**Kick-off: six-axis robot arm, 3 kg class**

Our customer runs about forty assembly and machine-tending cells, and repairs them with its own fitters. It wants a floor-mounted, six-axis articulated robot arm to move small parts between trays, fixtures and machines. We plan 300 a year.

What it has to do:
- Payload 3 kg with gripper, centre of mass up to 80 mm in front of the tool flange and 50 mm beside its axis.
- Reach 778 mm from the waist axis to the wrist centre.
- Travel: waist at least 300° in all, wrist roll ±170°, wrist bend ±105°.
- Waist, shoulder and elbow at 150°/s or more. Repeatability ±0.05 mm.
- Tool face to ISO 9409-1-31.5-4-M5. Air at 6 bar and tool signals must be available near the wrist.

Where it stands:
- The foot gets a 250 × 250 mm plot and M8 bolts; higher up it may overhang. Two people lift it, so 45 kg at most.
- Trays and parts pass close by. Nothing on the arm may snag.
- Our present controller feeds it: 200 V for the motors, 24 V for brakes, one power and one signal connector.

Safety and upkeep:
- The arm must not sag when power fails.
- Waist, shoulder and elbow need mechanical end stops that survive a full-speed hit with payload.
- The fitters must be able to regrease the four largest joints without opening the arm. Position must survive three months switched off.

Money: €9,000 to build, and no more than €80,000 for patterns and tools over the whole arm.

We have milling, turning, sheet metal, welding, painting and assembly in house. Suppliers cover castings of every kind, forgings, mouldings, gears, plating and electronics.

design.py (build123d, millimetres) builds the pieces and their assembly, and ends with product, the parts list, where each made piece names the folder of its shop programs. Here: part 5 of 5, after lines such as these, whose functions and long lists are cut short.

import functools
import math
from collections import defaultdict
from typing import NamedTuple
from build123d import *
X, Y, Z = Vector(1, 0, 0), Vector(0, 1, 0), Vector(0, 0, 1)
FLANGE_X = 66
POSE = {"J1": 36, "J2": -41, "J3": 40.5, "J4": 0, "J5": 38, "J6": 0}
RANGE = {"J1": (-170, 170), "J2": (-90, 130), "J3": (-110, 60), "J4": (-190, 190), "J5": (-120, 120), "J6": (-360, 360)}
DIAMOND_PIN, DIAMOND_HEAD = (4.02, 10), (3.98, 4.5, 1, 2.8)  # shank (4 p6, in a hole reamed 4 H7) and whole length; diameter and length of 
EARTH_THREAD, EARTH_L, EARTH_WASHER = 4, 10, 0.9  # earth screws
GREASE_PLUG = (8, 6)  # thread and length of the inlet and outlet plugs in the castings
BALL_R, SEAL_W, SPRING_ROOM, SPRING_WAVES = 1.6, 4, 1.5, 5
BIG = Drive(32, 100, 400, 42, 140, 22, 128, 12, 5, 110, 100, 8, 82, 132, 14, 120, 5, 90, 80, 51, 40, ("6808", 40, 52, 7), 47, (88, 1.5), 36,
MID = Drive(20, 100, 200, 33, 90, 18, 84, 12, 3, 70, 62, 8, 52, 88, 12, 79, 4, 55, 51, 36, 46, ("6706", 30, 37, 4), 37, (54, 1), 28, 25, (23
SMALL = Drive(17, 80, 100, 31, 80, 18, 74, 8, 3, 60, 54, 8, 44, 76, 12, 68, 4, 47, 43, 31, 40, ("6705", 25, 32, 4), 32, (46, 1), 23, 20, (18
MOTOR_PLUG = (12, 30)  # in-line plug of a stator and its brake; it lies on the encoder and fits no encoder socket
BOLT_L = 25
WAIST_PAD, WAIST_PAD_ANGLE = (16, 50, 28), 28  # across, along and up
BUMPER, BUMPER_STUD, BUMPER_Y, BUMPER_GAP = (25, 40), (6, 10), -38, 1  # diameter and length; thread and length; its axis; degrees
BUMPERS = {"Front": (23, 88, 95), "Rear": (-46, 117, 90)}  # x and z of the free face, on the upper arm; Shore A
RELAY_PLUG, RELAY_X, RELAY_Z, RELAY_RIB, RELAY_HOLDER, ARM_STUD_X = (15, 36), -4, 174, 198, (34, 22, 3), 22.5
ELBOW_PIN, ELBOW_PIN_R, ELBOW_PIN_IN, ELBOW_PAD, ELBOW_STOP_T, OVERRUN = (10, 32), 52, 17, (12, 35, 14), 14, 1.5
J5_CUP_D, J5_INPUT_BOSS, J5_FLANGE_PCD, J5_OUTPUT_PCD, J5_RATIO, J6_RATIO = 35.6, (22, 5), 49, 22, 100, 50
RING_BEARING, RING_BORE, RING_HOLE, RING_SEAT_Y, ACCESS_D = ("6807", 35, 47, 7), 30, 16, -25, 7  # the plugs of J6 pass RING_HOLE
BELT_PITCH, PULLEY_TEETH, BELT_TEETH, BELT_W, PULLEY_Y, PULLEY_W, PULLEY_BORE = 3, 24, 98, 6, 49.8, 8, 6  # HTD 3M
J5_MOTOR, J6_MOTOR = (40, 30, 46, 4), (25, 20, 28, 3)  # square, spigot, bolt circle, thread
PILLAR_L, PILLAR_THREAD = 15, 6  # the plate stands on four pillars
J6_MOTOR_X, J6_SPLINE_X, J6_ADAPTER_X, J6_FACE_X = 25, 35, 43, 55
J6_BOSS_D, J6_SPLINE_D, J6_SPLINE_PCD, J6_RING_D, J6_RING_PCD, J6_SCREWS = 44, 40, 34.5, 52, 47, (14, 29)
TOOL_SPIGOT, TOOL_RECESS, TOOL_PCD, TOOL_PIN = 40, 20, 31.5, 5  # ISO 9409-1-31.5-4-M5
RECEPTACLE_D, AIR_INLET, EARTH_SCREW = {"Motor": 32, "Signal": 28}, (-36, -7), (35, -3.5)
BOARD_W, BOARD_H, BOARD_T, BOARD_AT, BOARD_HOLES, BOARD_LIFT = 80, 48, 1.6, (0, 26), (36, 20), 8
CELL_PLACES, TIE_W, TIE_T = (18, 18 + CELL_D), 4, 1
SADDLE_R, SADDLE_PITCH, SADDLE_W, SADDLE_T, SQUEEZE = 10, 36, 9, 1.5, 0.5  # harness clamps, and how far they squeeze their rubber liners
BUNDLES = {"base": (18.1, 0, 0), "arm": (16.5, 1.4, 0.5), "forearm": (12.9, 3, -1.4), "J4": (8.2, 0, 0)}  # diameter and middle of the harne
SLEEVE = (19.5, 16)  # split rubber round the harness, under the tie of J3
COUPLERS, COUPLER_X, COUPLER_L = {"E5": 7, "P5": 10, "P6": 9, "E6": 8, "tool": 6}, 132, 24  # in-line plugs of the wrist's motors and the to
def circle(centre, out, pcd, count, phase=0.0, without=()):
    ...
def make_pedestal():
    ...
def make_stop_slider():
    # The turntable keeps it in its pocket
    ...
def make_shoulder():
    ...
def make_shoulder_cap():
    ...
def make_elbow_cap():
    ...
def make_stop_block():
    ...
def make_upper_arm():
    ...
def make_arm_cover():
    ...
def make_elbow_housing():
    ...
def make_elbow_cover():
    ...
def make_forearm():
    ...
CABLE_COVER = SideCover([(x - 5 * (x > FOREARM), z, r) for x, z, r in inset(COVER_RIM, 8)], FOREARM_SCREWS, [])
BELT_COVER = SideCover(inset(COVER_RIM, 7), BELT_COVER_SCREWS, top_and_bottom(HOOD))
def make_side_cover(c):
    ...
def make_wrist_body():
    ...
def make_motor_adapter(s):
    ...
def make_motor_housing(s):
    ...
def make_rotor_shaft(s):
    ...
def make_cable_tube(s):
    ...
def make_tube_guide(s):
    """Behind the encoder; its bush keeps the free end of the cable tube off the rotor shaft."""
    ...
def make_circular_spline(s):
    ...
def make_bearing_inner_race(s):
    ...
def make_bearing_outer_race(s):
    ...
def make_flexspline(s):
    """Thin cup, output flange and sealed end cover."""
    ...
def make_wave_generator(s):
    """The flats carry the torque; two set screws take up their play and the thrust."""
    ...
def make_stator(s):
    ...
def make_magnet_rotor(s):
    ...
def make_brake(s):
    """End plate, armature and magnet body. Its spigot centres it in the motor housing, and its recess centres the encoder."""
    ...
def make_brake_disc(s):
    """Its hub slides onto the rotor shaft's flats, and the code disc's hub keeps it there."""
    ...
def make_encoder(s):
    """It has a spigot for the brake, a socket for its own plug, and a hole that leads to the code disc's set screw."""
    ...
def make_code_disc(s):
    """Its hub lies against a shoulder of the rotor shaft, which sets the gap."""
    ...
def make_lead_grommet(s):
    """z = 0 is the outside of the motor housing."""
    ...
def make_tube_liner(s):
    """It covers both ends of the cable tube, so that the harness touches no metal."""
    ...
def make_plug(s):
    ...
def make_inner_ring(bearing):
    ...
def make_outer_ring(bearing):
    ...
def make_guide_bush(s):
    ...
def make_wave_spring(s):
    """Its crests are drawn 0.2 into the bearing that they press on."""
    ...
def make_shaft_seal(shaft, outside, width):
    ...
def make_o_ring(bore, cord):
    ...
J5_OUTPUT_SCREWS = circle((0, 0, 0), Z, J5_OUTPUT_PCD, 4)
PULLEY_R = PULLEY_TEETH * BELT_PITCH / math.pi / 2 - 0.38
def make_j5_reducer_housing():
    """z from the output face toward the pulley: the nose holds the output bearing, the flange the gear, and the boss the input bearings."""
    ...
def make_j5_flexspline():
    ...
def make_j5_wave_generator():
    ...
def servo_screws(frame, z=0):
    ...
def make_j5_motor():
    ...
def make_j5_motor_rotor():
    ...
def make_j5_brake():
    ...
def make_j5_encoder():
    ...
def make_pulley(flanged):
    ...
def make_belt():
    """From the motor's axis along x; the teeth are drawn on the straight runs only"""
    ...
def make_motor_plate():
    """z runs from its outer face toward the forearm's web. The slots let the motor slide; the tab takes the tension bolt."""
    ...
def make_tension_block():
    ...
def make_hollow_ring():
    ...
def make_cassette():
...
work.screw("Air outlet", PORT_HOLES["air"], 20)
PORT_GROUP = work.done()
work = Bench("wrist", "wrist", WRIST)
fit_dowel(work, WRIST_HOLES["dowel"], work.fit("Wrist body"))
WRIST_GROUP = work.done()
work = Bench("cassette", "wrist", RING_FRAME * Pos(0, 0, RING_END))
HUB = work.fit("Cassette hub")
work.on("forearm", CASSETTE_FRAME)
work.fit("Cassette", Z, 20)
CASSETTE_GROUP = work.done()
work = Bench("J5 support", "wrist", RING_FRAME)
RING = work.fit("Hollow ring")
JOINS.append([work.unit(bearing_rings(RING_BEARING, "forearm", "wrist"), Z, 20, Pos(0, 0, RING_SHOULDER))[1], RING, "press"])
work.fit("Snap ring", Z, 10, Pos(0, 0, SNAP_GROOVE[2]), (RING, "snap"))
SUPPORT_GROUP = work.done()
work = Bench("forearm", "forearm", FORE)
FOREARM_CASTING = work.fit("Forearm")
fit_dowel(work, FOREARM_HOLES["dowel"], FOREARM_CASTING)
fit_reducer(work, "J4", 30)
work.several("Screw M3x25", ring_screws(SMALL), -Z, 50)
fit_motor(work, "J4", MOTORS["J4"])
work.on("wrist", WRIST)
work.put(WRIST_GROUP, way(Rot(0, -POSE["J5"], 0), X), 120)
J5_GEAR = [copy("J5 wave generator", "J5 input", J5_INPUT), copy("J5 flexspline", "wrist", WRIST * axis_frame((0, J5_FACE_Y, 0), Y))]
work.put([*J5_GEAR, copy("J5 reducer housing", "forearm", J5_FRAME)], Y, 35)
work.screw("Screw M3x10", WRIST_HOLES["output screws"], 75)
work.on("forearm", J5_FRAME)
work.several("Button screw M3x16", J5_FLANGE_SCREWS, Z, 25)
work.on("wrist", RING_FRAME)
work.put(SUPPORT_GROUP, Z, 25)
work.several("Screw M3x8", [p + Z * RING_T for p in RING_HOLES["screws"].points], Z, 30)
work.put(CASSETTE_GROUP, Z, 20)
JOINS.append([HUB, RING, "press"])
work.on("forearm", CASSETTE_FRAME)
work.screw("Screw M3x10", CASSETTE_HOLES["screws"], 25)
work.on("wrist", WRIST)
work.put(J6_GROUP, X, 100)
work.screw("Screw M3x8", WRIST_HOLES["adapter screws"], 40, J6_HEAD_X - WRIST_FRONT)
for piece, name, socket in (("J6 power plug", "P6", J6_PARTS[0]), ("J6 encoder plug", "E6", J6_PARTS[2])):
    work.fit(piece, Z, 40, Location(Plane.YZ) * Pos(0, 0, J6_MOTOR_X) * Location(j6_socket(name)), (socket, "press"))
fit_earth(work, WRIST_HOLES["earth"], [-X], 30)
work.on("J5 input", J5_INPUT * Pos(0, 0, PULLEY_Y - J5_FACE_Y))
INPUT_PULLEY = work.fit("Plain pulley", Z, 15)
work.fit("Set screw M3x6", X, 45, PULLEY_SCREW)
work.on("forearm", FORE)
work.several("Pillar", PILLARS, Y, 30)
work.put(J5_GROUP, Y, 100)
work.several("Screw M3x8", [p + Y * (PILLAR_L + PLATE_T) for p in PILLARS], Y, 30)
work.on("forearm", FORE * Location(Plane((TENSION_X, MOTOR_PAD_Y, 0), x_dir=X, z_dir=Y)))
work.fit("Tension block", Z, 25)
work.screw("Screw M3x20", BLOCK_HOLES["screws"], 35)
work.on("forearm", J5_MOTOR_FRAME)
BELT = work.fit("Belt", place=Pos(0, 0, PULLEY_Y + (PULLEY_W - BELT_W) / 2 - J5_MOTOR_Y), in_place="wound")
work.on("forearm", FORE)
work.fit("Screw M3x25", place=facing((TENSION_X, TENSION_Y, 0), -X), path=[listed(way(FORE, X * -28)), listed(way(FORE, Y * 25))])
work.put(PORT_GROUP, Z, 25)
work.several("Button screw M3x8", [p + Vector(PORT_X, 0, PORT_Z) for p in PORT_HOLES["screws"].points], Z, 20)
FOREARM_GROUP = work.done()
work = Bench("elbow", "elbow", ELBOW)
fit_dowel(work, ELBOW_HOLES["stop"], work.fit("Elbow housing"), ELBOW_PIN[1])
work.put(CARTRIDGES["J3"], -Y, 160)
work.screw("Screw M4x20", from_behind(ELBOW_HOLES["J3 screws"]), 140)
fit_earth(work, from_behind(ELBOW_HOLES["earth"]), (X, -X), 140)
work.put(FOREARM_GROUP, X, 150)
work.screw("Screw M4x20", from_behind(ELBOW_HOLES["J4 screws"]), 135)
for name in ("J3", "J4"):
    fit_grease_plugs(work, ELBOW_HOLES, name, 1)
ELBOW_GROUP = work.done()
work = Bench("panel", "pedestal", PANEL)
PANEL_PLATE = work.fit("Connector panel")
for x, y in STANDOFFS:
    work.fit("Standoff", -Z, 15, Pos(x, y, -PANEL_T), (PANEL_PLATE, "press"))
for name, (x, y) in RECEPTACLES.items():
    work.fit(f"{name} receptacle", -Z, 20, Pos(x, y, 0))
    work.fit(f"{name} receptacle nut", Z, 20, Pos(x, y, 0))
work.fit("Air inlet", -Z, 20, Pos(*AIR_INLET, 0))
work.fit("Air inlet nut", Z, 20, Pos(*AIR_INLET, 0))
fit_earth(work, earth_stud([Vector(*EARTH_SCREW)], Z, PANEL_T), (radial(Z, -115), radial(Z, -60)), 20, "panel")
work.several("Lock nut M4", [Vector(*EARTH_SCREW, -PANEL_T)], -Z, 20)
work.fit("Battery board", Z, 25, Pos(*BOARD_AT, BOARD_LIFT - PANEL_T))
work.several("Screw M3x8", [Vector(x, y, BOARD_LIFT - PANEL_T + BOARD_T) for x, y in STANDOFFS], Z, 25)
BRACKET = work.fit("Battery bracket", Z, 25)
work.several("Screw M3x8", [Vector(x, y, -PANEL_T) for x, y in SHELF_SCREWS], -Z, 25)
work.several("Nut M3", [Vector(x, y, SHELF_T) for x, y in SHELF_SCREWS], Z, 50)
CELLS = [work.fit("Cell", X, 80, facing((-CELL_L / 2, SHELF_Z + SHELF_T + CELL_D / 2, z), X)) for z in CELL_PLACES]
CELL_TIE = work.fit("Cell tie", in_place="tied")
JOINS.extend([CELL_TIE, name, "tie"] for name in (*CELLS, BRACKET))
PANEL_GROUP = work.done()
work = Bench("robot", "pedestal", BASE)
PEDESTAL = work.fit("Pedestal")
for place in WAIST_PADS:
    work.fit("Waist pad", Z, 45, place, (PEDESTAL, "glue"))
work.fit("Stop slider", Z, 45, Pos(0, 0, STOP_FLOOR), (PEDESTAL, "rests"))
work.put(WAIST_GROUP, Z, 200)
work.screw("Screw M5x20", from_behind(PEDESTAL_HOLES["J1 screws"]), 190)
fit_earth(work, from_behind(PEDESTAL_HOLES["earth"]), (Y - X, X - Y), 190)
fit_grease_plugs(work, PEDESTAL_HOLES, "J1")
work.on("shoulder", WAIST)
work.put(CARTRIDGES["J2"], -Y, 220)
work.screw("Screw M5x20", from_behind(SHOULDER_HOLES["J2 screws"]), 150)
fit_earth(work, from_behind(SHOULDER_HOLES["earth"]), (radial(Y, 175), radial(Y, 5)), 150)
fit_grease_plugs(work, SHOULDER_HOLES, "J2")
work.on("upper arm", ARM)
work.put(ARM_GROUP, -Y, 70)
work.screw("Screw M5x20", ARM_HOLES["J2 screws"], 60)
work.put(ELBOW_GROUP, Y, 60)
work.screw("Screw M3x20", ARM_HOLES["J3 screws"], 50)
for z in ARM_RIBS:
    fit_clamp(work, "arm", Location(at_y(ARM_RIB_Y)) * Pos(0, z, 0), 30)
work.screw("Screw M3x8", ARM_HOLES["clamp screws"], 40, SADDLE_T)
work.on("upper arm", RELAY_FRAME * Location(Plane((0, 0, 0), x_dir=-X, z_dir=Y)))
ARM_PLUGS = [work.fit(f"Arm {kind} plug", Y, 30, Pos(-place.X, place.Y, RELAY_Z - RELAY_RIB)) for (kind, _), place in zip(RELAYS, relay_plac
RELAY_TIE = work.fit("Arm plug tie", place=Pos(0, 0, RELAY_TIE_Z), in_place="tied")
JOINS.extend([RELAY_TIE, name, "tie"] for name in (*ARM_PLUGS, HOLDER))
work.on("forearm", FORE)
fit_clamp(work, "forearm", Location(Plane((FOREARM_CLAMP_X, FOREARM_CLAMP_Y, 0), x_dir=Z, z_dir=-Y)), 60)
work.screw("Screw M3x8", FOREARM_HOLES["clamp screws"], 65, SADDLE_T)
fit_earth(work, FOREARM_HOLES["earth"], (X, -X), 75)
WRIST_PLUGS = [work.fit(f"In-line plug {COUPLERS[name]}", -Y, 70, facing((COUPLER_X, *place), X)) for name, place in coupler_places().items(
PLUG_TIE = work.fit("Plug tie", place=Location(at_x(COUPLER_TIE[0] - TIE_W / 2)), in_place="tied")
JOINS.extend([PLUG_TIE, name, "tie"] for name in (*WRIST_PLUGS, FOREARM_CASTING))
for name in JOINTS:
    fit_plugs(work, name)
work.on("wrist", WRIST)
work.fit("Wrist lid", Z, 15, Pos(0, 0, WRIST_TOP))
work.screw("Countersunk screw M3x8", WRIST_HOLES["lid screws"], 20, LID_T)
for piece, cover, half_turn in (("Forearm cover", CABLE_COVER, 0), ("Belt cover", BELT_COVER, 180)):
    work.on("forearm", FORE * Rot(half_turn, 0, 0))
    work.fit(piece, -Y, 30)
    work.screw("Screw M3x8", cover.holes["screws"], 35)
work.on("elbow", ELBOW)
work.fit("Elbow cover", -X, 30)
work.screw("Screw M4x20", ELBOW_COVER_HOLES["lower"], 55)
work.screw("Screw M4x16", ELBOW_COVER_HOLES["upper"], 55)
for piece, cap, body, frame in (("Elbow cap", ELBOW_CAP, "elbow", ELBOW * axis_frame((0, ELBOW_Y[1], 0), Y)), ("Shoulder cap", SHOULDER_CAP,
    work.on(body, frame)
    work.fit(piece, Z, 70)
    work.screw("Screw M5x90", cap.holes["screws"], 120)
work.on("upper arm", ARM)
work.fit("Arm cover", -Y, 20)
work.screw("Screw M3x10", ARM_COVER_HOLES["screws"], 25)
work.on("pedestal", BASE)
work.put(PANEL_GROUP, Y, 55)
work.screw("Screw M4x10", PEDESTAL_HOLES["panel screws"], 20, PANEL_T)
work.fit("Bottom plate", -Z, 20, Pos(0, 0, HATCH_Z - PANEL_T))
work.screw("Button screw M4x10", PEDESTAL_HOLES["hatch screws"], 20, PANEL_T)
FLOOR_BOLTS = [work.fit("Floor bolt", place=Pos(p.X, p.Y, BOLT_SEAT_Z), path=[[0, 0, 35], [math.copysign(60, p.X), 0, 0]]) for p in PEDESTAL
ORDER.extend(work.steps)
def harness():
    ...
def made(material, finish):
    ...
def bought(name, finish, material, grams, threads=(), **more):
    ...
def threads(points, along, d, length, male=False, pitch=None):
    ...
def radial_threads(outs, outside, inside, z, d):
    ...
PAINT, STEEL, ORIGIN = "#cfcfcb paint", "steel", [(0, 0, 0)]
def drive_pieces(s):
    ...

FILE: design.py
def all_pieces():
    j5_gear, j6_gear = f"flat strain wave reducer, size 14, {J5_RATIO}:1, with crossed roller output bearing and input shaft", f"strain wave reducer, size 11, {J6_RATIO}:1, with crossed roller output bearing"
    j5_motor, j6_motor = "AC servo motor 200 V 50 W, 40 mm frame, with 24 V brake and absolute encoder", "AC servo motor 200 V 30 W, 25 mm frame, with absolute encoder and two sockets"
    pulley, pulley_thread = f"timing pulley HTD 3M, {PULLEY_TEETH} teeth, bore {PULLEY_BORE}", threads([(PULLEY_R, 0, PULLEY_W / 2)], -X, 3, PULLEY_R - PULLEY_BORE / 2)
    pieces = {
        **{name: made("aluminium A356", PAINT) for name in ("Pedestal", "Shoulder", "Shoulder cap", "Upper arm", "Elbow housing", "Elbow cap", "Elbow cover", "Forearm", "Forearm cover", "Wrist body")},
        "Arm cover": made("aluminium A356", "#55575a paint"),
        "Wrist lid": made("aluminium 5052-H32", PAINT),
        "Tool port": made("aluminium 6061-T6", "black anodised aluminium"),
        "J6 adapter": made("aluminium 6061-T6", "black anodised aluminium"),
        "Tool flange": made("steel C45", "blackened steel"),
        "Hollow ring": made("steel C45", "blackened steel"),
        **{name: made("mild steel S235", "zinc steel") for name in ("Motor plate", "Tension block")},
        **{name: made("steel DC01", "zinc steel") for name in ("Connector panel", "Bottom plate", "Battery bracket")},
        "Battery board": made("FR4", "green plastic"),
        **drive_pieces(BIG), **drive_pieces(MID), **drive_pieces(SMALL),
        "Belt cover": made("aluminium A356", PAINT),
        "Stop slider": made("steel C45", "blackened steel"),
        "Stop block": made("steel C45", "blackened steel"),
        **{name: made("acetal (POM)", "white plastic") for name in ("Cassette", "Cassette hub")},
        "J5 reducer housing": bought(j5_gear, STEEL, STEEL, 250),
        "J5 flexspline": bought(j5_gear, "blackened steel", STEEL, 70, threads(J5_OUTPUT_SCREWS, Z, 3, 6.5)),
        "J5 wave generator": bought(j5_gear, STEEL, STEEL, 60),
        "J5 motor": bought(j5_motor, "black paint", "aluminium", 250, threads(servo_screws(J5_MOTOR), -Z, 4, 8.5)),
        "J5 motor rotor": bought(j5_motor, STEEL, STEEL, 65),
        "J5 brake": bought(j5_motor, "zinc steel", STEEL, 190),
        "J5 encoder": bought(j5_motor, "#a02820 plastic", "PBT-GF30", 40),
        "Flanged pulley": bought(f"{pulley}, two flanges", "aluminium", "aluminium", 8, pulley_thread),
        "Plain pulley": bought(f"{pulley}, no flanges", "aluminium", "aluminium", 7, pulley_thread),
        "Belt": bought(f"timing belt HTD {BELT_TEETH * BELT_PITCH}-3M-{BELT_W}", "black rubber", "rubber CR", 4),
        "Snap ring": bought("retaining ring DIN 471 35 x 1.5", "blackened steel", "spring steel", 4, flexible=True),
        "Pillar": bought(f"hexagon pillar M3 x {PILLAR_L}, male and female", "zinc steel", STEEL, 3, threads(ORIGIN, -Z, 3, PILLAR_THREAD, True) + threads([Z * PILLAR_L], -Z, 3, PILLAR_THREAD)),
        "J6 motor": bought(j6_motor, "black paint", "aluminium", 130),
        "J6 motor rotor": bought(j6_motor, STEEL, STEEL, 40),
        "J6 encoder": bought(j6_motor, "#a02820 plastic", "PBT-GF30", 20),
        "J6 circular spline": bought(j6_gear, STEEL, STEEL, 90, threads(circle((0, 0, J6_SPLINE_X), Z, J6_SPLINE_PCD, 4), Z, 2.5, 7.5)),
        "J6 flexspline": bought(j6_gear, STEEL, STEEL, 125, threads(circle((0, 0, J6_FACE_X), Z, J6_RING_PCD, 6), -Z, 2.5, 7.5)),
        "J6 wave generator": bought(j6_gear, STEEL, STEEL, 30, radial_threads((X, Y), J6_HUB_D, J6_SHAFT, J6_SET_SCREW_X, 3)),
        "O-ring J6": {"bought": "ORING {}x{}".format(*J6_O_RING), "material": "rubber NBR"},
        **{name: {"bought": "ORING {}x{}".format(*size), "material": "rubber NBR"} for name, size in (("O-ring J6 spline", J6_SPLINE_O_RING), *((f"Drain O-ring {s.drain[1]}", s.drain[1:]) for s in (BIG, MID)))},
        "Shaft seal J6": bought("radial shaft seal {}x{}x{}".format(J6_SHAFT, *J6_SEAL), "black rubber", "rubber NBR", 2),
        "J6 power plug": bought("keyed angled motor plug with latch, 3 poles and earth, 250 V 2 A", "orange plastic", "PBT-GF30", 1),
        "J6 encoder plug": bought("keyed angled signal plug with latch, 6 poles, 30 V", "black plastic", "PBT-GF30", 1),
        **{f"{name} bumper": bought("urethane bumper {} Shore A, {} x {}, with stud M{} x {}".format(shore, *BUMPER, *BUMPER_STUD), "#cfcfcb rubber", "rubber PU", 30, threads(ORIGIN, -Z, *BUMPER_STUD, True)) for name, (*_, shore) in BUMPERS.items()},
        "Waist pad": bought("urethane buffer block 95 Shore A, {} x {} x {}".format(*WAIST_PAD), "black rubber", "rubber PU", 26),
        "Elbow pad": bought("urethane buffer block 95 Shore A, {} x {} x {}".format(*ELBOW_PAD), "black rubber", "rubber PU", 7),
        "Harness clamp": bought("cable saddle 20 mm", "white plastic", "PA6", 2),
        **{f"Clamp liner {name}": bought(f"split rubber insert for a 20 mm saddle, bundle {BUNDLES[name][0]:.0f}", "black rubber", "rubber NBR", 3) for name in ("arm", "forearm")},
        **{f"Harness tie {axis}": bought(f"cable tie {TIE_W} x {4 * j.drive.motor_d + 40}", "white plastic", "PA6", 1, flexible=True) for axis, j in JOINTS.items()},
        "Plug tie": bought(f"cable tie {TIE_W} x 150", "white plastic", "PA6", 1, flexible=True),
        "Arm plug tie": bought(f"cable tie {TIE_W} x 150", "white plastic", "PA6", 1, flexible=True),
        "Tie holder": bought("screw-on base for a cable tie, {} x {}".format(*RELAY_HOLDER), "white plastic", "PA6", 2),
        "Harness sleeve": bought(f"split rubber cable sleeve, bore {BUNDLES['arm'][0] - SQUEEZE:g}, {SLEEVE[1]} long", "black rubber", "rubber NBR", 2),
        "Arm power plug": bought(f"keyed push-pull in-line plug and socket {RELAY_PLUG[0]} mm, 12 poles, 250 V 7 A", "orange plastic", "PBT-GF30", 10),
        "Arm signal plug": bought(f"keyed push-pull in-line plug and socket {RELAY_PLUG[0]} mm, 32 poles, 30 V 1.5 A", "black plastic", "PBT-GF30", 10),
        "Motor receptacle": bought("round jam-nut receptacle M32, 41 poles and a leading earth contact, 250 V 7.5 A", "zinc steel", "aluminium", 70, threads(ORIGIN, Z, RECEPTACLE_D["Motor"], 12, True, 1.5)),
        "Signal receptacle": bought("round jam-nut receptacle M28, 32 poles, 250 V 7.5 A", "zinc steel", "aluminium", 50, threads(ORIGIN, Z, RECEPTACLE_D["Signal"], 12, True, 1.5)),
        **{f"{name} receptacle nut": bought(f"jam nut M{d} x 1.5", "zinc steel", "aluminium", 4, threads(ORIGIN, Z, d, 4, pitch=1.5)) for name, d in RECEPTACLE_D.items()},
        "Air inlet": bought("bulkhead push-in air fitting M8 x 1", "nickel", "brass", 10, threads(ORIGIN, Z, 8, 10, True, 1)),
        "Air inlet nut": bought("bulkhead nut M8 x 1", "nickel", "brass", 1.4, threads(ORIGIN, Z, 8, 3, pitch=1)),
        "Air outlet": bought("bulkhead air fitting M5, with a nipple for 3 mm tube inside", "blackened steel", "brass", 3, threads(ORIGIN, -Z, 5, 12, True)),
        "Tool socket": bought("panel socket M8, 8 poles, 24 V 1.5 A, M10 x 1 body", "blackened steel", "brass", 7, threads(ORIGIN, -Z, 10, 12, True)),
        "Cell": bought("lithium cell ER14505, 3.6 V 2.4 Ah, with leads and plug", "blue plastic", STEEL, 18),
        "Cell tie": bought(f"cable tie {TIE_W} x 150", "white plastic", "PA6", 1, flexible=True),
        "Standoff": {"bought": f"STANDOFF M3x{BOARD_LIFT}"},
        "Earth lug": bought(f"toothed ring terminal M{EARTH_THREAD}, 2.5 mm2", "nickel", "copper", 1),
        "Earth screw": bought(f"socket screw M{EARTH_THREAD} x {EARTH_L} with captive spring washer", "zinc steel", STEEL, 2, threads(ORIGIN, -Z, EARTH_THREAD, EARTH_L - EARTH_WASHER, True)),
        "Motor plug": bought(f"latching in-line power plug and socket {MOTOR_PLUG[0]} mm, 5 poles and earth, 250 V 10 A", "orange plastic", "PBT-GF30", 7),
        **{f"In-line plug {d}": bought(f"keyed in-line plug and socket {d} mm, {8 if name == 'tool' else 6} poles, {'250 V 2 A' if name[0] == 'P' else '30 V'}", "orange plastic" if name[0] == "P" else "black plastic", "PBT-GF30", 3) for name, d in COUPLERS.items()},
        "Diamond pin": bought("hardened diamond locating pin {:.0f} p6 x {}, press-fit shank, head {} x {}".format(*DIAMOND_PIN, *DIAMOND_HEAD[:2]), STEEL, STEEL, 0.8),
        "Grease plug": {"bought": "ISO4026 M{}x{}".format(*GREASE_PLUG), "finish": "blackened steel"},
        "Nut M3": {"bought": "ISO4032 M3"},
        "Lock nut M4": {"bought": "ISO10511 M4"},
        "Floor bolt": {"bought": f"ISO4762 M8x{BOLT_L}", "finish": "blackened steel"},
    }
    for (number, bore, outside, width), weights in ((BIG.bearing, (20, 12)), (RING_BEARING, (20, 12)), (MID.bearing, (5, 3.5)), (SMALL.bearing, (4, 3))):
        clearance = "" if number == RING_BEARING[0] else ", clearance C3"  # both rings of a motor's front bearing are pressed
        for ring, grams in zip(("outer", "inner"), weights):
            pieces[f"Bearing {number} {ring} ring"] = bought(f"ball bearing {number}-2Z, {bore} x {outside} x {width}{clearance}", STEEL, STEEL, grams)
    for name in PLACES:
        kind, _, size = name.rpartition(" ")
        standard = {"Screw": "ISO4762", "Button screw": "ISO7380", "Countersunk screw": "ISO10642", "Set screw": "ISO4026", "Dowel": "ISO2338"}.get(kind)
        if standard:
            pieces[name] = {"bought": f"{standard} {size}", "finish": STEEL if kind == "Dowel" else "blackened steel"}
    return {name: words if "bought" in words else {"folder": name.lower().replace(" ", "_"), **words} for name, words in pieces.items()}


def hinge(name, on, moves, frame, direction):
    limits = {"range": [end - POSE[name] for end in RANGE[name]]} if name in RANGE else {}
    return {"name": name, "type": "hinge", "on": on, "moves": moves, "at": listed(frame.position), "axis": listed(way(frame, direction)), **limits}


def copies(piece, shape):
    return [place * shape for place in PLACES[piece]]


if __name__ == "__main__":
    assembly = Compound(children=[
        *copies("Pedestal", make_pedestal()),  # Pedestal
        *copies("Shoulder", make_shoulder()),  # Shoulder
        *copies("Shoulder cap", make_shoulder_cap()),  # Shoulder cap
        *copies("Upper arm", make_upper_arm()),  # Upper arm
        *copies("Elbow housing", make_elbow_housing()),  # Elbow housing
        *copies("Elbow cap", make_elbow_cap()),  # Elbow cap
        *copies("Elbow cover", make_elbow_cover()),  # Elbow cover
        *copies("Forearm", make_forearm()),  # Forearm
        *copies("Forearm cover", make_side_cover(CABLE_COVER)),  # Forearm cover
        *copies("Belt cover", make_side_cover(BELT_COVER)),  # Belt cover
        *copies("Stop slider", make_stop_slider()),  # Stop slider
        *copies("Stop block", make_stop_block()),  # Stop block
        *copies("Cassette", make_cassette()),  # Cassette
        *copies("Cassette hub", make_cassette_hub()),  # Cassette hub
        *copies("Wrist body", make_wrist_body()),  # Wrist body
        *copies("Arm cover", make_arm_cover()),  # Arm cover
        *copies("Wrist lid", make_wrist_lid()),  # Wrist lid
        *copies("Tool port", make_tool_port()),  # Tool port
        *copies("J6 adapter", make_j6_adapter()),  # J6 adapter
        *copies("Tool flange", make_tool_flange()),  # Tool flange
        *copies("Hollow ring", make_hollow_ring()),  # Hollow ring
        *copies("Motor plate", make_motor_plate()),  # Motor plate
        *copies("Tension block", make_tension_block()),  # Tension block
        *copies("Connector panel", make_connector_panel()),  # Connector panel
        *copies("Bottom plate", make_bottom_plate()),  # Bottom plate
        *copies("Battery bracket", make_battery_bracket()),  # Battery bracket
        *copies("Battery board", make_battery_board()),  # Battery board
        *copies("Motor adapter 32", make_motor_adapter(BIG)),  # Motor adapter 32
        *copies("Motor housing 32", make_motor_housing(BIG)),  # Motor housing 32
        *copies("Rotor shaft 32", make_rotor_shaft(BIG)),  # Rotor shaft 32
        *copies("Cable tube 32", make_cable_tube(BIG)),  # Cable tube 32
        *copies("Tube guide 32", make_tube_guide(BIG)),  # Tube guide 32
        *copies("Guide bush 32", make_guide_bush(BIG)),  # Guide bush 32
        *copies("Wave spring 32", make_wave_spring(BIG)),  # Wave spring 32
        *copies("Circular spline 32", make_circular_spline(BIG)),  # Circular spline 32
        *copies("Output bearing inner race 32", make_bearing_inner_race(BIG)),  # Output bearing inner race 32
        *copies("Output bearing outer race 32", make_bearing_outer_race(BIG)),  # Output bearing outer race 32
        *copies("Flexspline 32", make_flexspline(BIG)),  # Flexspline 32
        *copies("Wave generator 32", make_wave_generator(BIG)),  # Wave generator 32
        *copies("Stator 32", make_stator(BIG)),  # Stator 32
        *copies("Magnet rotor 32", make_magnet_rotor(BIG)),  # Magnet rotor 32
        *copies("Brake 32", make_brake(BIG)),  # Brake 32
        *copies("Brake disc 32", make_brake_disc(BIG)),  # Brake disc 32
        *copies("Encoder 32", make_encoder(BIG)),  # Encoder 32
        *copies("Code disc 32", make_code_disc(BIG)),  # Code disc 32
        *copies("Plug 32", make_plug(BIG)),  # Plug 32
        *copies("Shaft seal 32", make_shaft_seal(BIG.bearing[1], BIG.seal_d, SEAL_W)),  # Shaft seal 32
        *copies("O-ring 32", make_o_ring(*BIG.o_ring)),  # O-ring 32
        *copies("Lead grommet 32", make_lead_grommet(BIG)),  # Lead grommet 32
        *copies("Tube liner 32", make_tube_liner(BIG)),  # Tube liner 32
        *copies("Motor adapter 20", make_motor_adapter(MID)),  # Motor adapter 20
        *copies("Motor housing 20", make_motor_housing(MID)),  # Motor housing 20
        *copies("Rotor shaft 20", make_rotor_shaft(MID)),  # Rotor shaft 20
        *copies("Cable tube 20", make_cable_tube(MID)),  # Cable tube 20
        *copies("Tube guide 20", make_tube_guide(MID)),  # Tube guide 20
        *copies("Guide bush 20", make_guide_bush(MID)),  # Guide bush 20
        *copies("Wave spring 20", make_wave_spring(MID)),  # Wave spring 20
        *copies("Circular spline 20", make_circular_spline(MID)),  # Circular spline 20
        *copies("Output bearing inner race 20", make_bearing_inner_race(MID)),  # Output bearing inner race 20
        *copies("Output bearing outer race 20", make_bearing_outer_race(MID)),  # Output bearing outer race 20
        *copies("Flexspline 20", make_flexspline(MID)),  # Flexspline 20
        *copies("Wave generator 20", make_wave_generator(MID)),  # Wave generator 20
        *copies("Stator 20", make_stator(MID)),  # Stator 20
        *copies("Magnet rotor 20", make_magnet_rotor(MID)),  # Magnet rotor 20
        *copies("Brake 20", make_brake(MID)),  # Brake 20
        *copies("Brake disc 20", make_brake_disc(MID)),  # Brake disc 20
        *copies("Encoder 20", make_encoder(MID)),  # Encoder 20
        *copies("Code disc 20", make_code_disc(MID)),  # Code disc 20
        *copies("Plug 20", make_plug(MID)),  # Plug 20
        *copies("Shaft seal 20", make_shaft_seal(MID.bearing[1], MID.seal_d, SEAL_W)),  # Shaft seal 20
        *copies("O-ring 20", make_o_ring(*MID.o_ring)),  # O-ring 20
        *copies("Lead grommet 20", make_lead_grommet(MID)),  # Lead grommet 20
        *copies("Tube liner 20", make_tube_liner(MID)),  # Tube liner 20
        *copies("Motor adapter 17", make_motor_adapter(SMALL)),  # Motor adapter 17
        *copies("Motor housing 17", make_motor_housing(SMALL)),  # Motor housing 17
        *copies("Rotor shaft 17", make_rotor_shaft(SMALL)),  # Rotor shaft 17
        *copies("Cable tube 17", make_cable_tube(SMALL)),  # Cable tube 17
        *copies("Tube guide 17", make_tube_guide(SMALL)),  # Tube guide 17
        *copies("Guide bush 17", make_guide_bush(SMALL)),  # Guide bush 17
        *copies("Wave spring 17", make_wave_spring(SMALL)),  # Wave spring 17
        *copies("Circular spline 17", make_circular_spline(SMALL)),  # Circular spline 17
        *copies("Output bearing inner race 17", make_bearing_inner_race(SMALL)),  # Output bearing inner race 17
        *copies("Output bearing outer race 17", make_bearing_outer_race(SMALL)),  # Output bearing outer race 17
        *copies("Flexspline 17", make_flexspline(SMALL)),  # Flexspline 17
        *copies("Wave generator 17", make_wave_generator(SMALL)),  # Wave generator 17
        *copies("Stator 17", make_stator(SMALL)),  # Stator 17
        *copies("Magnet rotor 17", make_magnet_rotor(SMALL)),  # Magnet rotor 17
        *copies("Brake 17", make_brake(SMALL)),  # Brake 17
        *copies("Brake disc 17", make_brake_disc(SMALL)),  # Brake disc 17
        *copies("Encoder 17", make_encoder(SMALL)),  # Encoder 17
        *copies("Code disc 17", make_code_disc(SMALL)),  # Code disc 17
        *copies("Plug 17", make_plug(SMALL)),  # Plug 17
        *copies("Shaft seal 17", make_shaft_seal(SMALL.bearing[1], SMALL.seal_d, SEAL_W)),  # Shaft seal 17
        *copies("O-ring 17", make_o_ring(*SMALL.o_ring)),  # O-ring 17
        *copies("Lead grommet 17", make_lead_grommet(SMALL)),  # Lead grommet 17
        *copies("Tube liner 17", make_tube_liner(SMALL)),  # Tube liner 17
        *copies("J5 reducer housing", make_j5_reducer_housing()),  # J5 reducer housing
        *copies("J5 flexspline", make_j5_flexspline()),  # J5 flexspline
        *copies("J5 wave generator", make_j5_wave_generator()),  # J5 wave generator
        *copies("J5 motor", make_j5_motor()),  # J5 motor
        *copies("J5 motor rotor", make_j5_motor_rotor()),  # J5 motor rotor
        *copies("J5 brake", make_j5_brake()),  # J5 brake
        *copies("J5 encoder", make_j5_encoder()),  # J5 encoder
        *copies("Flanged pulley", make_pulley(True)),  # Flanged pulley
        *copies("Plain pulley", make_pulley(False)),  # Plain pulley
        *copies("Belt", make_belt()),  # Belt
        *copies("Snap ring", make_snap_ring()),  # Snap ring
        *copies("Pillar", make_pillar()),  # Pillar
        *copies("J6 motor", make_j6_motor()),  # J6 motor
        *copies("J6 motor rotor", make_j6_motor_rotor()),  # J6 motor rotor
        *copies("J6 encoder", make_j6_encoder()),  # J6 encoder
        *copies("J6 circular spline", make_j6_circular_spline()),  # J6 circular spline
        *copies("J6 flexspline", make_j6_flexspline()),  # J6 flexspline
        *copies("J6 wave generator", make_j6_wave_generator()),  # J6 wave generator
        *copies("O-ring J6", make_o_ring(*J6_O_RING)),  # O-ring J6
        *copies("O-ring J6 spline", make_o_ring(*J6_SPLINE_O_RING)),  # O-ring J6 spline
        *copies("Shaft seal J6", make_shaft_seal(J6_SHAFT, *J6_SEAL)),  # Shaft seal J6
        *copies("Drain O-ring 4", make_o_ring(*BIG.drain[1:])),  # Drain O-ring 4
        *copies("Drain O-ring 2.5", make_o_ring(*MID.drain[1:])),  # Drain O-ring 2.5
        *copies("J6 power plug", make_angled_plug("P6")),  # J6 power plug
        *copies("J6 encoder plug", make_angled_plug("E6")),  # J6 encoder plug
        *copies("Front bumper", make_bumper()),  # Front bumper
        *copies("Rear bumper", make_bumper()),  # Rear bumper
        *copies("Waist pad", make_pad(WAIST_PAD)),  # Waist pad
        *copies("Elbow pad", make_pad(ELBOW_PAD)),  # Elbow pad
        *copies("Harness clamp", make_saddle()),  # Harness clamp
        *copies("Clamp liner arm", make_clamp_liner("arm")),  # Clamp liner arm
        *copies("Clamp liner forearm", make_clamp_liner("forearm")),  # Clamp liner forearm
        *copies("Harness tie J1", make_harness_tie("J1")),  # Harness tie J1
        *copies("Harness tie J2", make_harness_tie("J2")),  # Harness tie J2
        *copies("Harness tie J3", make_harness_tie("J3")),  # Harness tie J3
        *copies("Harness tie J4", make_harness_tie("J4")),  # Harness tie J4
        *copies("Plug tie", make_plug_tie()),  # Plug tie
        *copies("Arm plug tie", make_relay_tie()),  # Arm plug tie
        *copies("Tie holder", make_tie_holder()),  # Tie holder
        *copies("Harness sleeve", make_harness_sleeve()),  # Harness sleeve
        *copies("Arm power plug", make_in_line_plug(*RELAY_PLUG)),  # Arm power plug
        *copies("Arm signal plug", make_in_line_plug(*RELAY_PLUG)),  # Arm signal plug

        *copies("Motor receptacle", make_receptacle("Motor")),  # Motor receptacle
        *copies("Signal receptacle", make_receptacle("Signal")),  # Signal receptacle
        *copies("Motor receptacle nut", make_nut(RECEPTACLE_D["Motor"], 36, 4)),  # Motor receptacle nut
        *copies("Signal receptacle nut", make_nut(RECEPTACLE_D["Signal"], 32, 4)),  # Signal receptacle nut
        *copies("Air inlet", make_air_inlet()),  # Air inlet
        *copies("Air inlet nut", make_nut(8, 11, 3)),  # Air inlet nut
        *copies("Air outlet", make_air_outlet()),  # Air outlet
        *copies("Tool socket", make_tool_socket()),  # Tool socket
        *copies("Cell", make_cell()),  # Cell
        *copies("Cell tie", make_cell_tie()),  # Cell tie
        *copies("Standoff", make_standoff()),  # Standoff
        *copies("Earth lug", make_earth_lug()),  # Earth lug
        *copies("Earth screw", make_earth_screw()),  # Earth screw
        *copies("Motor plug", make_in_line_plug(*MOTOR_PLUG)),  # Motor plug
        *copies("In-line plug 6", make_in_line_plug(COUPLERS["tool"])),  # In-line plug 6
        *copies("In-line plug 7", make_in_line_plug(COUPLERS["E5"])),  # In-line plug 7
        *copies("In-line plug 8", make_in_line_plug(COUPLERS["E6"])),  # In-line plug 8
        *copies("In-line plug 9", make_in_line_plug(COUPLERS["P6"])),  # In-line plug 9
        *copies("In-line plug 10", make_in_line_plug(COUPLERS["P5"])),  # In-line plug 10
        *copies("Bearing 6808 outer ring", make_outer_ring(BIG.bearing)),  # Bearing 6808 outer ring
        *copies("Bearing 6808 inner ring", make_inner_ring(BIG.bearing)),  # Bearing 6808 inner ring
        *copies("Bearing 6807 outer ring", make_outer_ring(RING_BEARING)),  # Bearing 6807 outer ring
        *copies("Bearing 6807 inner ring", make_inner_ring(RING_BEARING)),  # Bearing 6807 inner ring
        *copies("Bearing 6706 outer ring", make_outer_ring(MID.bearing)),  # Bearing 6706 outer ring
        *copies("Bearing 6706 inner ring", make_inner_ring(MID.bearing)),  # Bearing 6706 inner ring
        *copies("Bearing 6705 outer ring", make_outer_ring(SMALL.bearing)),  # Bearing 6705 outer ring
        *copies("Bearing 6705 inner ring", make_inner_ring(SMALL.bearing)),  # Bearing 6705 inner ring
        *copies("Button screw M3x8", make_button_screw(3, 8)),  # Button screw M3x8
        *copies("Button screw M3x16", make_button_screw(3, 16)),  # Button screw M3x16
        *copies("Button screw M4x10", make_button_screw(4, 10)),  # Button screw M4x10
        *copies("Countersunk screw M3x8", make_countersunk_screw(3, 8)),  # Countersunk screw M3x8
        *copies("Countersunk screw M3x10", make_countersunk_screw(3, 10)),  # Countersunk screw M3x10
        *copies("Countersunk screw M5x8", make_countersunk_screw(5, 8)),  # Countersunk screw M5x8
        *copies("Dowel 3x8", make_dowel(3, 8)),  # Dowel 3x8
        *copies("Diamond pin", make_diamond_pin()),  # Diamond pin
        *copies("Dowel 10x32", make_dowel(*ELBOW_PIN)),  # Dowel 10x32
        *copies("Floor bolt", make_cap_screw(8, BOLT_L)),  # Floor bolt
        *copies("Grease plug", make_set_screw(*GREASE_PLUG)),  # Grease plug
        *copies("Nut M3", make_nut(3, 5.5, 2.4)),  # Nut M3
        *copies("Lock nut M4", make_lock_nut()),  # Lock nut M4
        *copies("Screw M2.5x8", make_cap_screw(2.5, 8)),  # Screw M2.5x8
        *copies("Screw M2.5x16", make_cap_screw(2.5, 16)),  # Screw M2.5x16
        *copies("Screw M3x8", make_cap_screw(3, 8)),  # Screw M3x8
        *copies("Screw M3x10", make_cap_screw(3, 10)),  # Screw M3x10
        *copies("Screw M3x12", make_cap_screw(3, 12)),  # Screw M3x12
        *copies("Screw M3x20", make_cap_screw(3, 20)),  # Screw M3x20
        *copies("Screw M3x25", make_cap_screw(3, 25)),  # Screw M3x25
        *copies("Screw M4x10", make_cap_screw(4, 10)),  # Screw M4x10
        *copies("Screw M4x20", make_cap_screw(4, 20)),  # Screw M4x20
        *copies("Screw M4x16", make_cap_screw(4, 16)),  # Screw M4x16
        *copies("Screw M4x30", make_cap_screw(4, 30)),  # Screw M4x30
        *copies("Screw M5x16", make_cap_screw(5, 16)),  # Screw M5x16
        *copies("Screw M5x20", make_cap_screw(5, 20)),  # Screw M5x20
        *copies("Screw M5x25", make_cap_screw(5, 25)),  # Screw M5x25
        *copies("Screw M5x30", make_cap_screw(5, 30)),  # Screw M5x30
        *copies("Screw M5x90", make_cap_screw(5, 90)),  # Screw M5x90
        *copies("Screw M8x20", make_cap_screw(8, 20)),  # Screw M8x20
        *copies("Set screw M3x3", make_set_screw(3, 3)),  # Set screw M3x3
        *copies("Set screw M3x4", make_set_screw(3, 4)),  # Set screw M3x4
        *copies("Set screw M3x6", make_set_screw(3, 6)),  # Set screw M3x6
        *copies("Set screw M4x5", make_set_screw(4, 5)),  # Set screw M4x5
        *copies("Set screw M5x5", make_set_screw(5, 5)),  # Set screw M5x5
        *copies("Set screw M6x6", make_set_screw(6, 6)),  # Set screw M6x6
    ])

    product = {
        "name": "Six-axis articulated robot arm, 3 kg",
        "yearly": 300,
        "pieces": all_pieces(),
        "bodies": {body: BODIES[body] for body in ["pedestal", *sorted(set(BODIES) - {"pedestal"})]},
        "joins": JOINS,
        # The ranges are the controller's. Buffers stand just beyond both ends of J1, J2 and J3
        "joints": [
            hinge("J1", "pedestal", "shoulder", JOINTS["J1"].case, Z),
            hinge("J2", "shoulder", "upper arm", JOINTS["J2"].case, -Z),
            hinge("J3", "upper arm", "elbow", JOINTS["J3"].case, -Z),
            hinge("J4", "elbow", "forearm", JOINTS["J4"].case, Z),
            hinge("J5", "forearm", "wrist", J5_FRAME, Z),
            hinge("J6", "wrist", "flange", J6_FRAME * Pos(0, 0, J6_RING_X), Z),
            *(hinge(f"{axis} rotor", j.case_body, f"{axis} rotor", j.case, -Z if axis in ("J2", "J3") else Z) for axis, j in JOINTS.items()),
            hinge("J5 input", "forearm", "J5 input", J5_FRAME, Z),
            hinge("J5 motor", "forearm", "J5 motor", J5_MOTOR_FRAME, Z),
            hinge("J6 rotor", "wrist", "J6 rotor", J6_FRAME, Z),
        ],
        "couples": [
            # The J3 motor rides in the link that it moves, so its sense is the other one
            *({"follows": f"{axis} rotor", "drive": axis, "ratio": j.drive.ratio * (1 if axis == "J3" else -1), "between": NAMED[axis]["gear"], "unit": True} for axis, j in JOINTS.items()),
            {"follows": "J5 input", "drive": "J5", "ratio": -J5_RATIO, "between": J5_GEAR, "unit": True},
            {"follows": "J5 motor", "drive": "J5 input", "between": [MOTOR_PULLEY, INPUT_PULLEY], "belt": BELT},
            {"follows": "J6 rotor", "drive": "J6", "ratio": -J6_RATIO, "between": J6_GEAR, "unit": True},
        ],
        # No more than motor torque x ratio x 0.75 (at J4, half of the motor's torque is left for the seals' drag), nor than the reducer's own rating; speeds at 3000 rpm
        "drives": [
            {"joint": "J1", "by": NAMED["J1"]["motor"], "rated": 95, "peak": 280, "speed": 180, "brake": True},
            {"joint": "J2", "by": NAMED["J2"]["motor"], "rated": 95, "peak": 280, "speed": 180, "brake": True},
            {"joint": "J3", "by": NAMED["J3"]["motor"], "rated": 40, "peak": 82, "speed": 180, "brake": True},
            {"joint": "J4", "by": NAMED["J4"]["motor"], "rated": 9, "peak": 27, "speed": 225, "brake": True},
            {"joint": "J5", "by": J5_PARTS[:2], "rated": 5.4, "peak": 19, "speed": 180, "brake": True},
            {"joint": "J6", "by": J6_PARTS[:2], "rated": 3.3, "peak": 8.3, "speed": 360, "brake": False},
        ],
        "tools": [{"on": TOOL_FLANGE, "at": listed(spot(TOOL, (0, 0, FLANGE_X))), "payload_kg": 3}],
        # The controller, in a cabinet of its own, holds the six amplifiers, the brake outputs and the two-channel stop circuit;
        # a stop opens the amplifiers' contactor and the brake rail together. Each rail is fused there, and each amplifier trips on its motor's overload. Rails:
        #   200 V three-phase, one amplifier an axis, by the motor receptacle: leads P1 and P2 2.8 A (8.4 A peak, on two pins a phase), P3 1.6 A (4.8 A),
        #     P4 1 A (3 A), P5 0.6 A (1.9 A), P6 0.5 A (1.5 A); each has an earth core for its stator. With the brakes that takes 12 + 12 + 6 + 10 = 40 of the 41 poles
        #   Earth, 2.5 mm2, from the receptacle's leading contact to a stud on the panel and on each link; it crosses J5 on a tape of its own, beside the earth core of P6
        #   24 V 2 A, one brake output for each of J1 to J5, by the motor receptacle: leads B1 to B5
        #   5 V 0.6 A from the controller, by the signal receptacle and the battery board: leads E1 to E6, each with its serial pair to its amplifier
        #   3.6 V 0.4 mA from two lithium cells, by diodes and a 100 ohm resistor on the battery board: the turn counters of all encoders, through E1 to E6
        #   24 V 1 A and four inputs for the tool, from the signal receptacle to the tool socket; air at 6 bar from the inlet to the tool port
        # Where a lead ends on the board, its plug is not drawn
        "cables": harness(),
        "order": ORDER,
        "show": [
            {"move": {"J1": 25, "J2": 75, "J3": -25, "J5": 3}, "seconds": 1.2},
            {"move": {"J2": 98, "J3": -32, "J5": -13, "J6": 90}, "seconds": 0.7},
            {"move": {"J2": 45, "J3": -55, "J4": 60, "J5": -60}, "seconds": 0.9},
            {"move": {"J1": -150, "J4": -90, "J5": 50, "J6": -180}, "seconds": 1.5},
            {"move": {"J2": 95, "J3": -30, "J4": 0, "J5": -12}, "seconds": 0.9},
            {"move": {"J1": 0, "J2": 0, "J3": 0, "J5": 0, "J6": 0}, "seconds": 1.4},
        ],
        "stands": False,
        "mounted": ["Pedestal-1", *FLOOR_BOLTS],
        "spec": {"grams": 34000, "mates": [[TOOL_FLANGE, f"PCD {TOOL_PCD}"]]},
    }
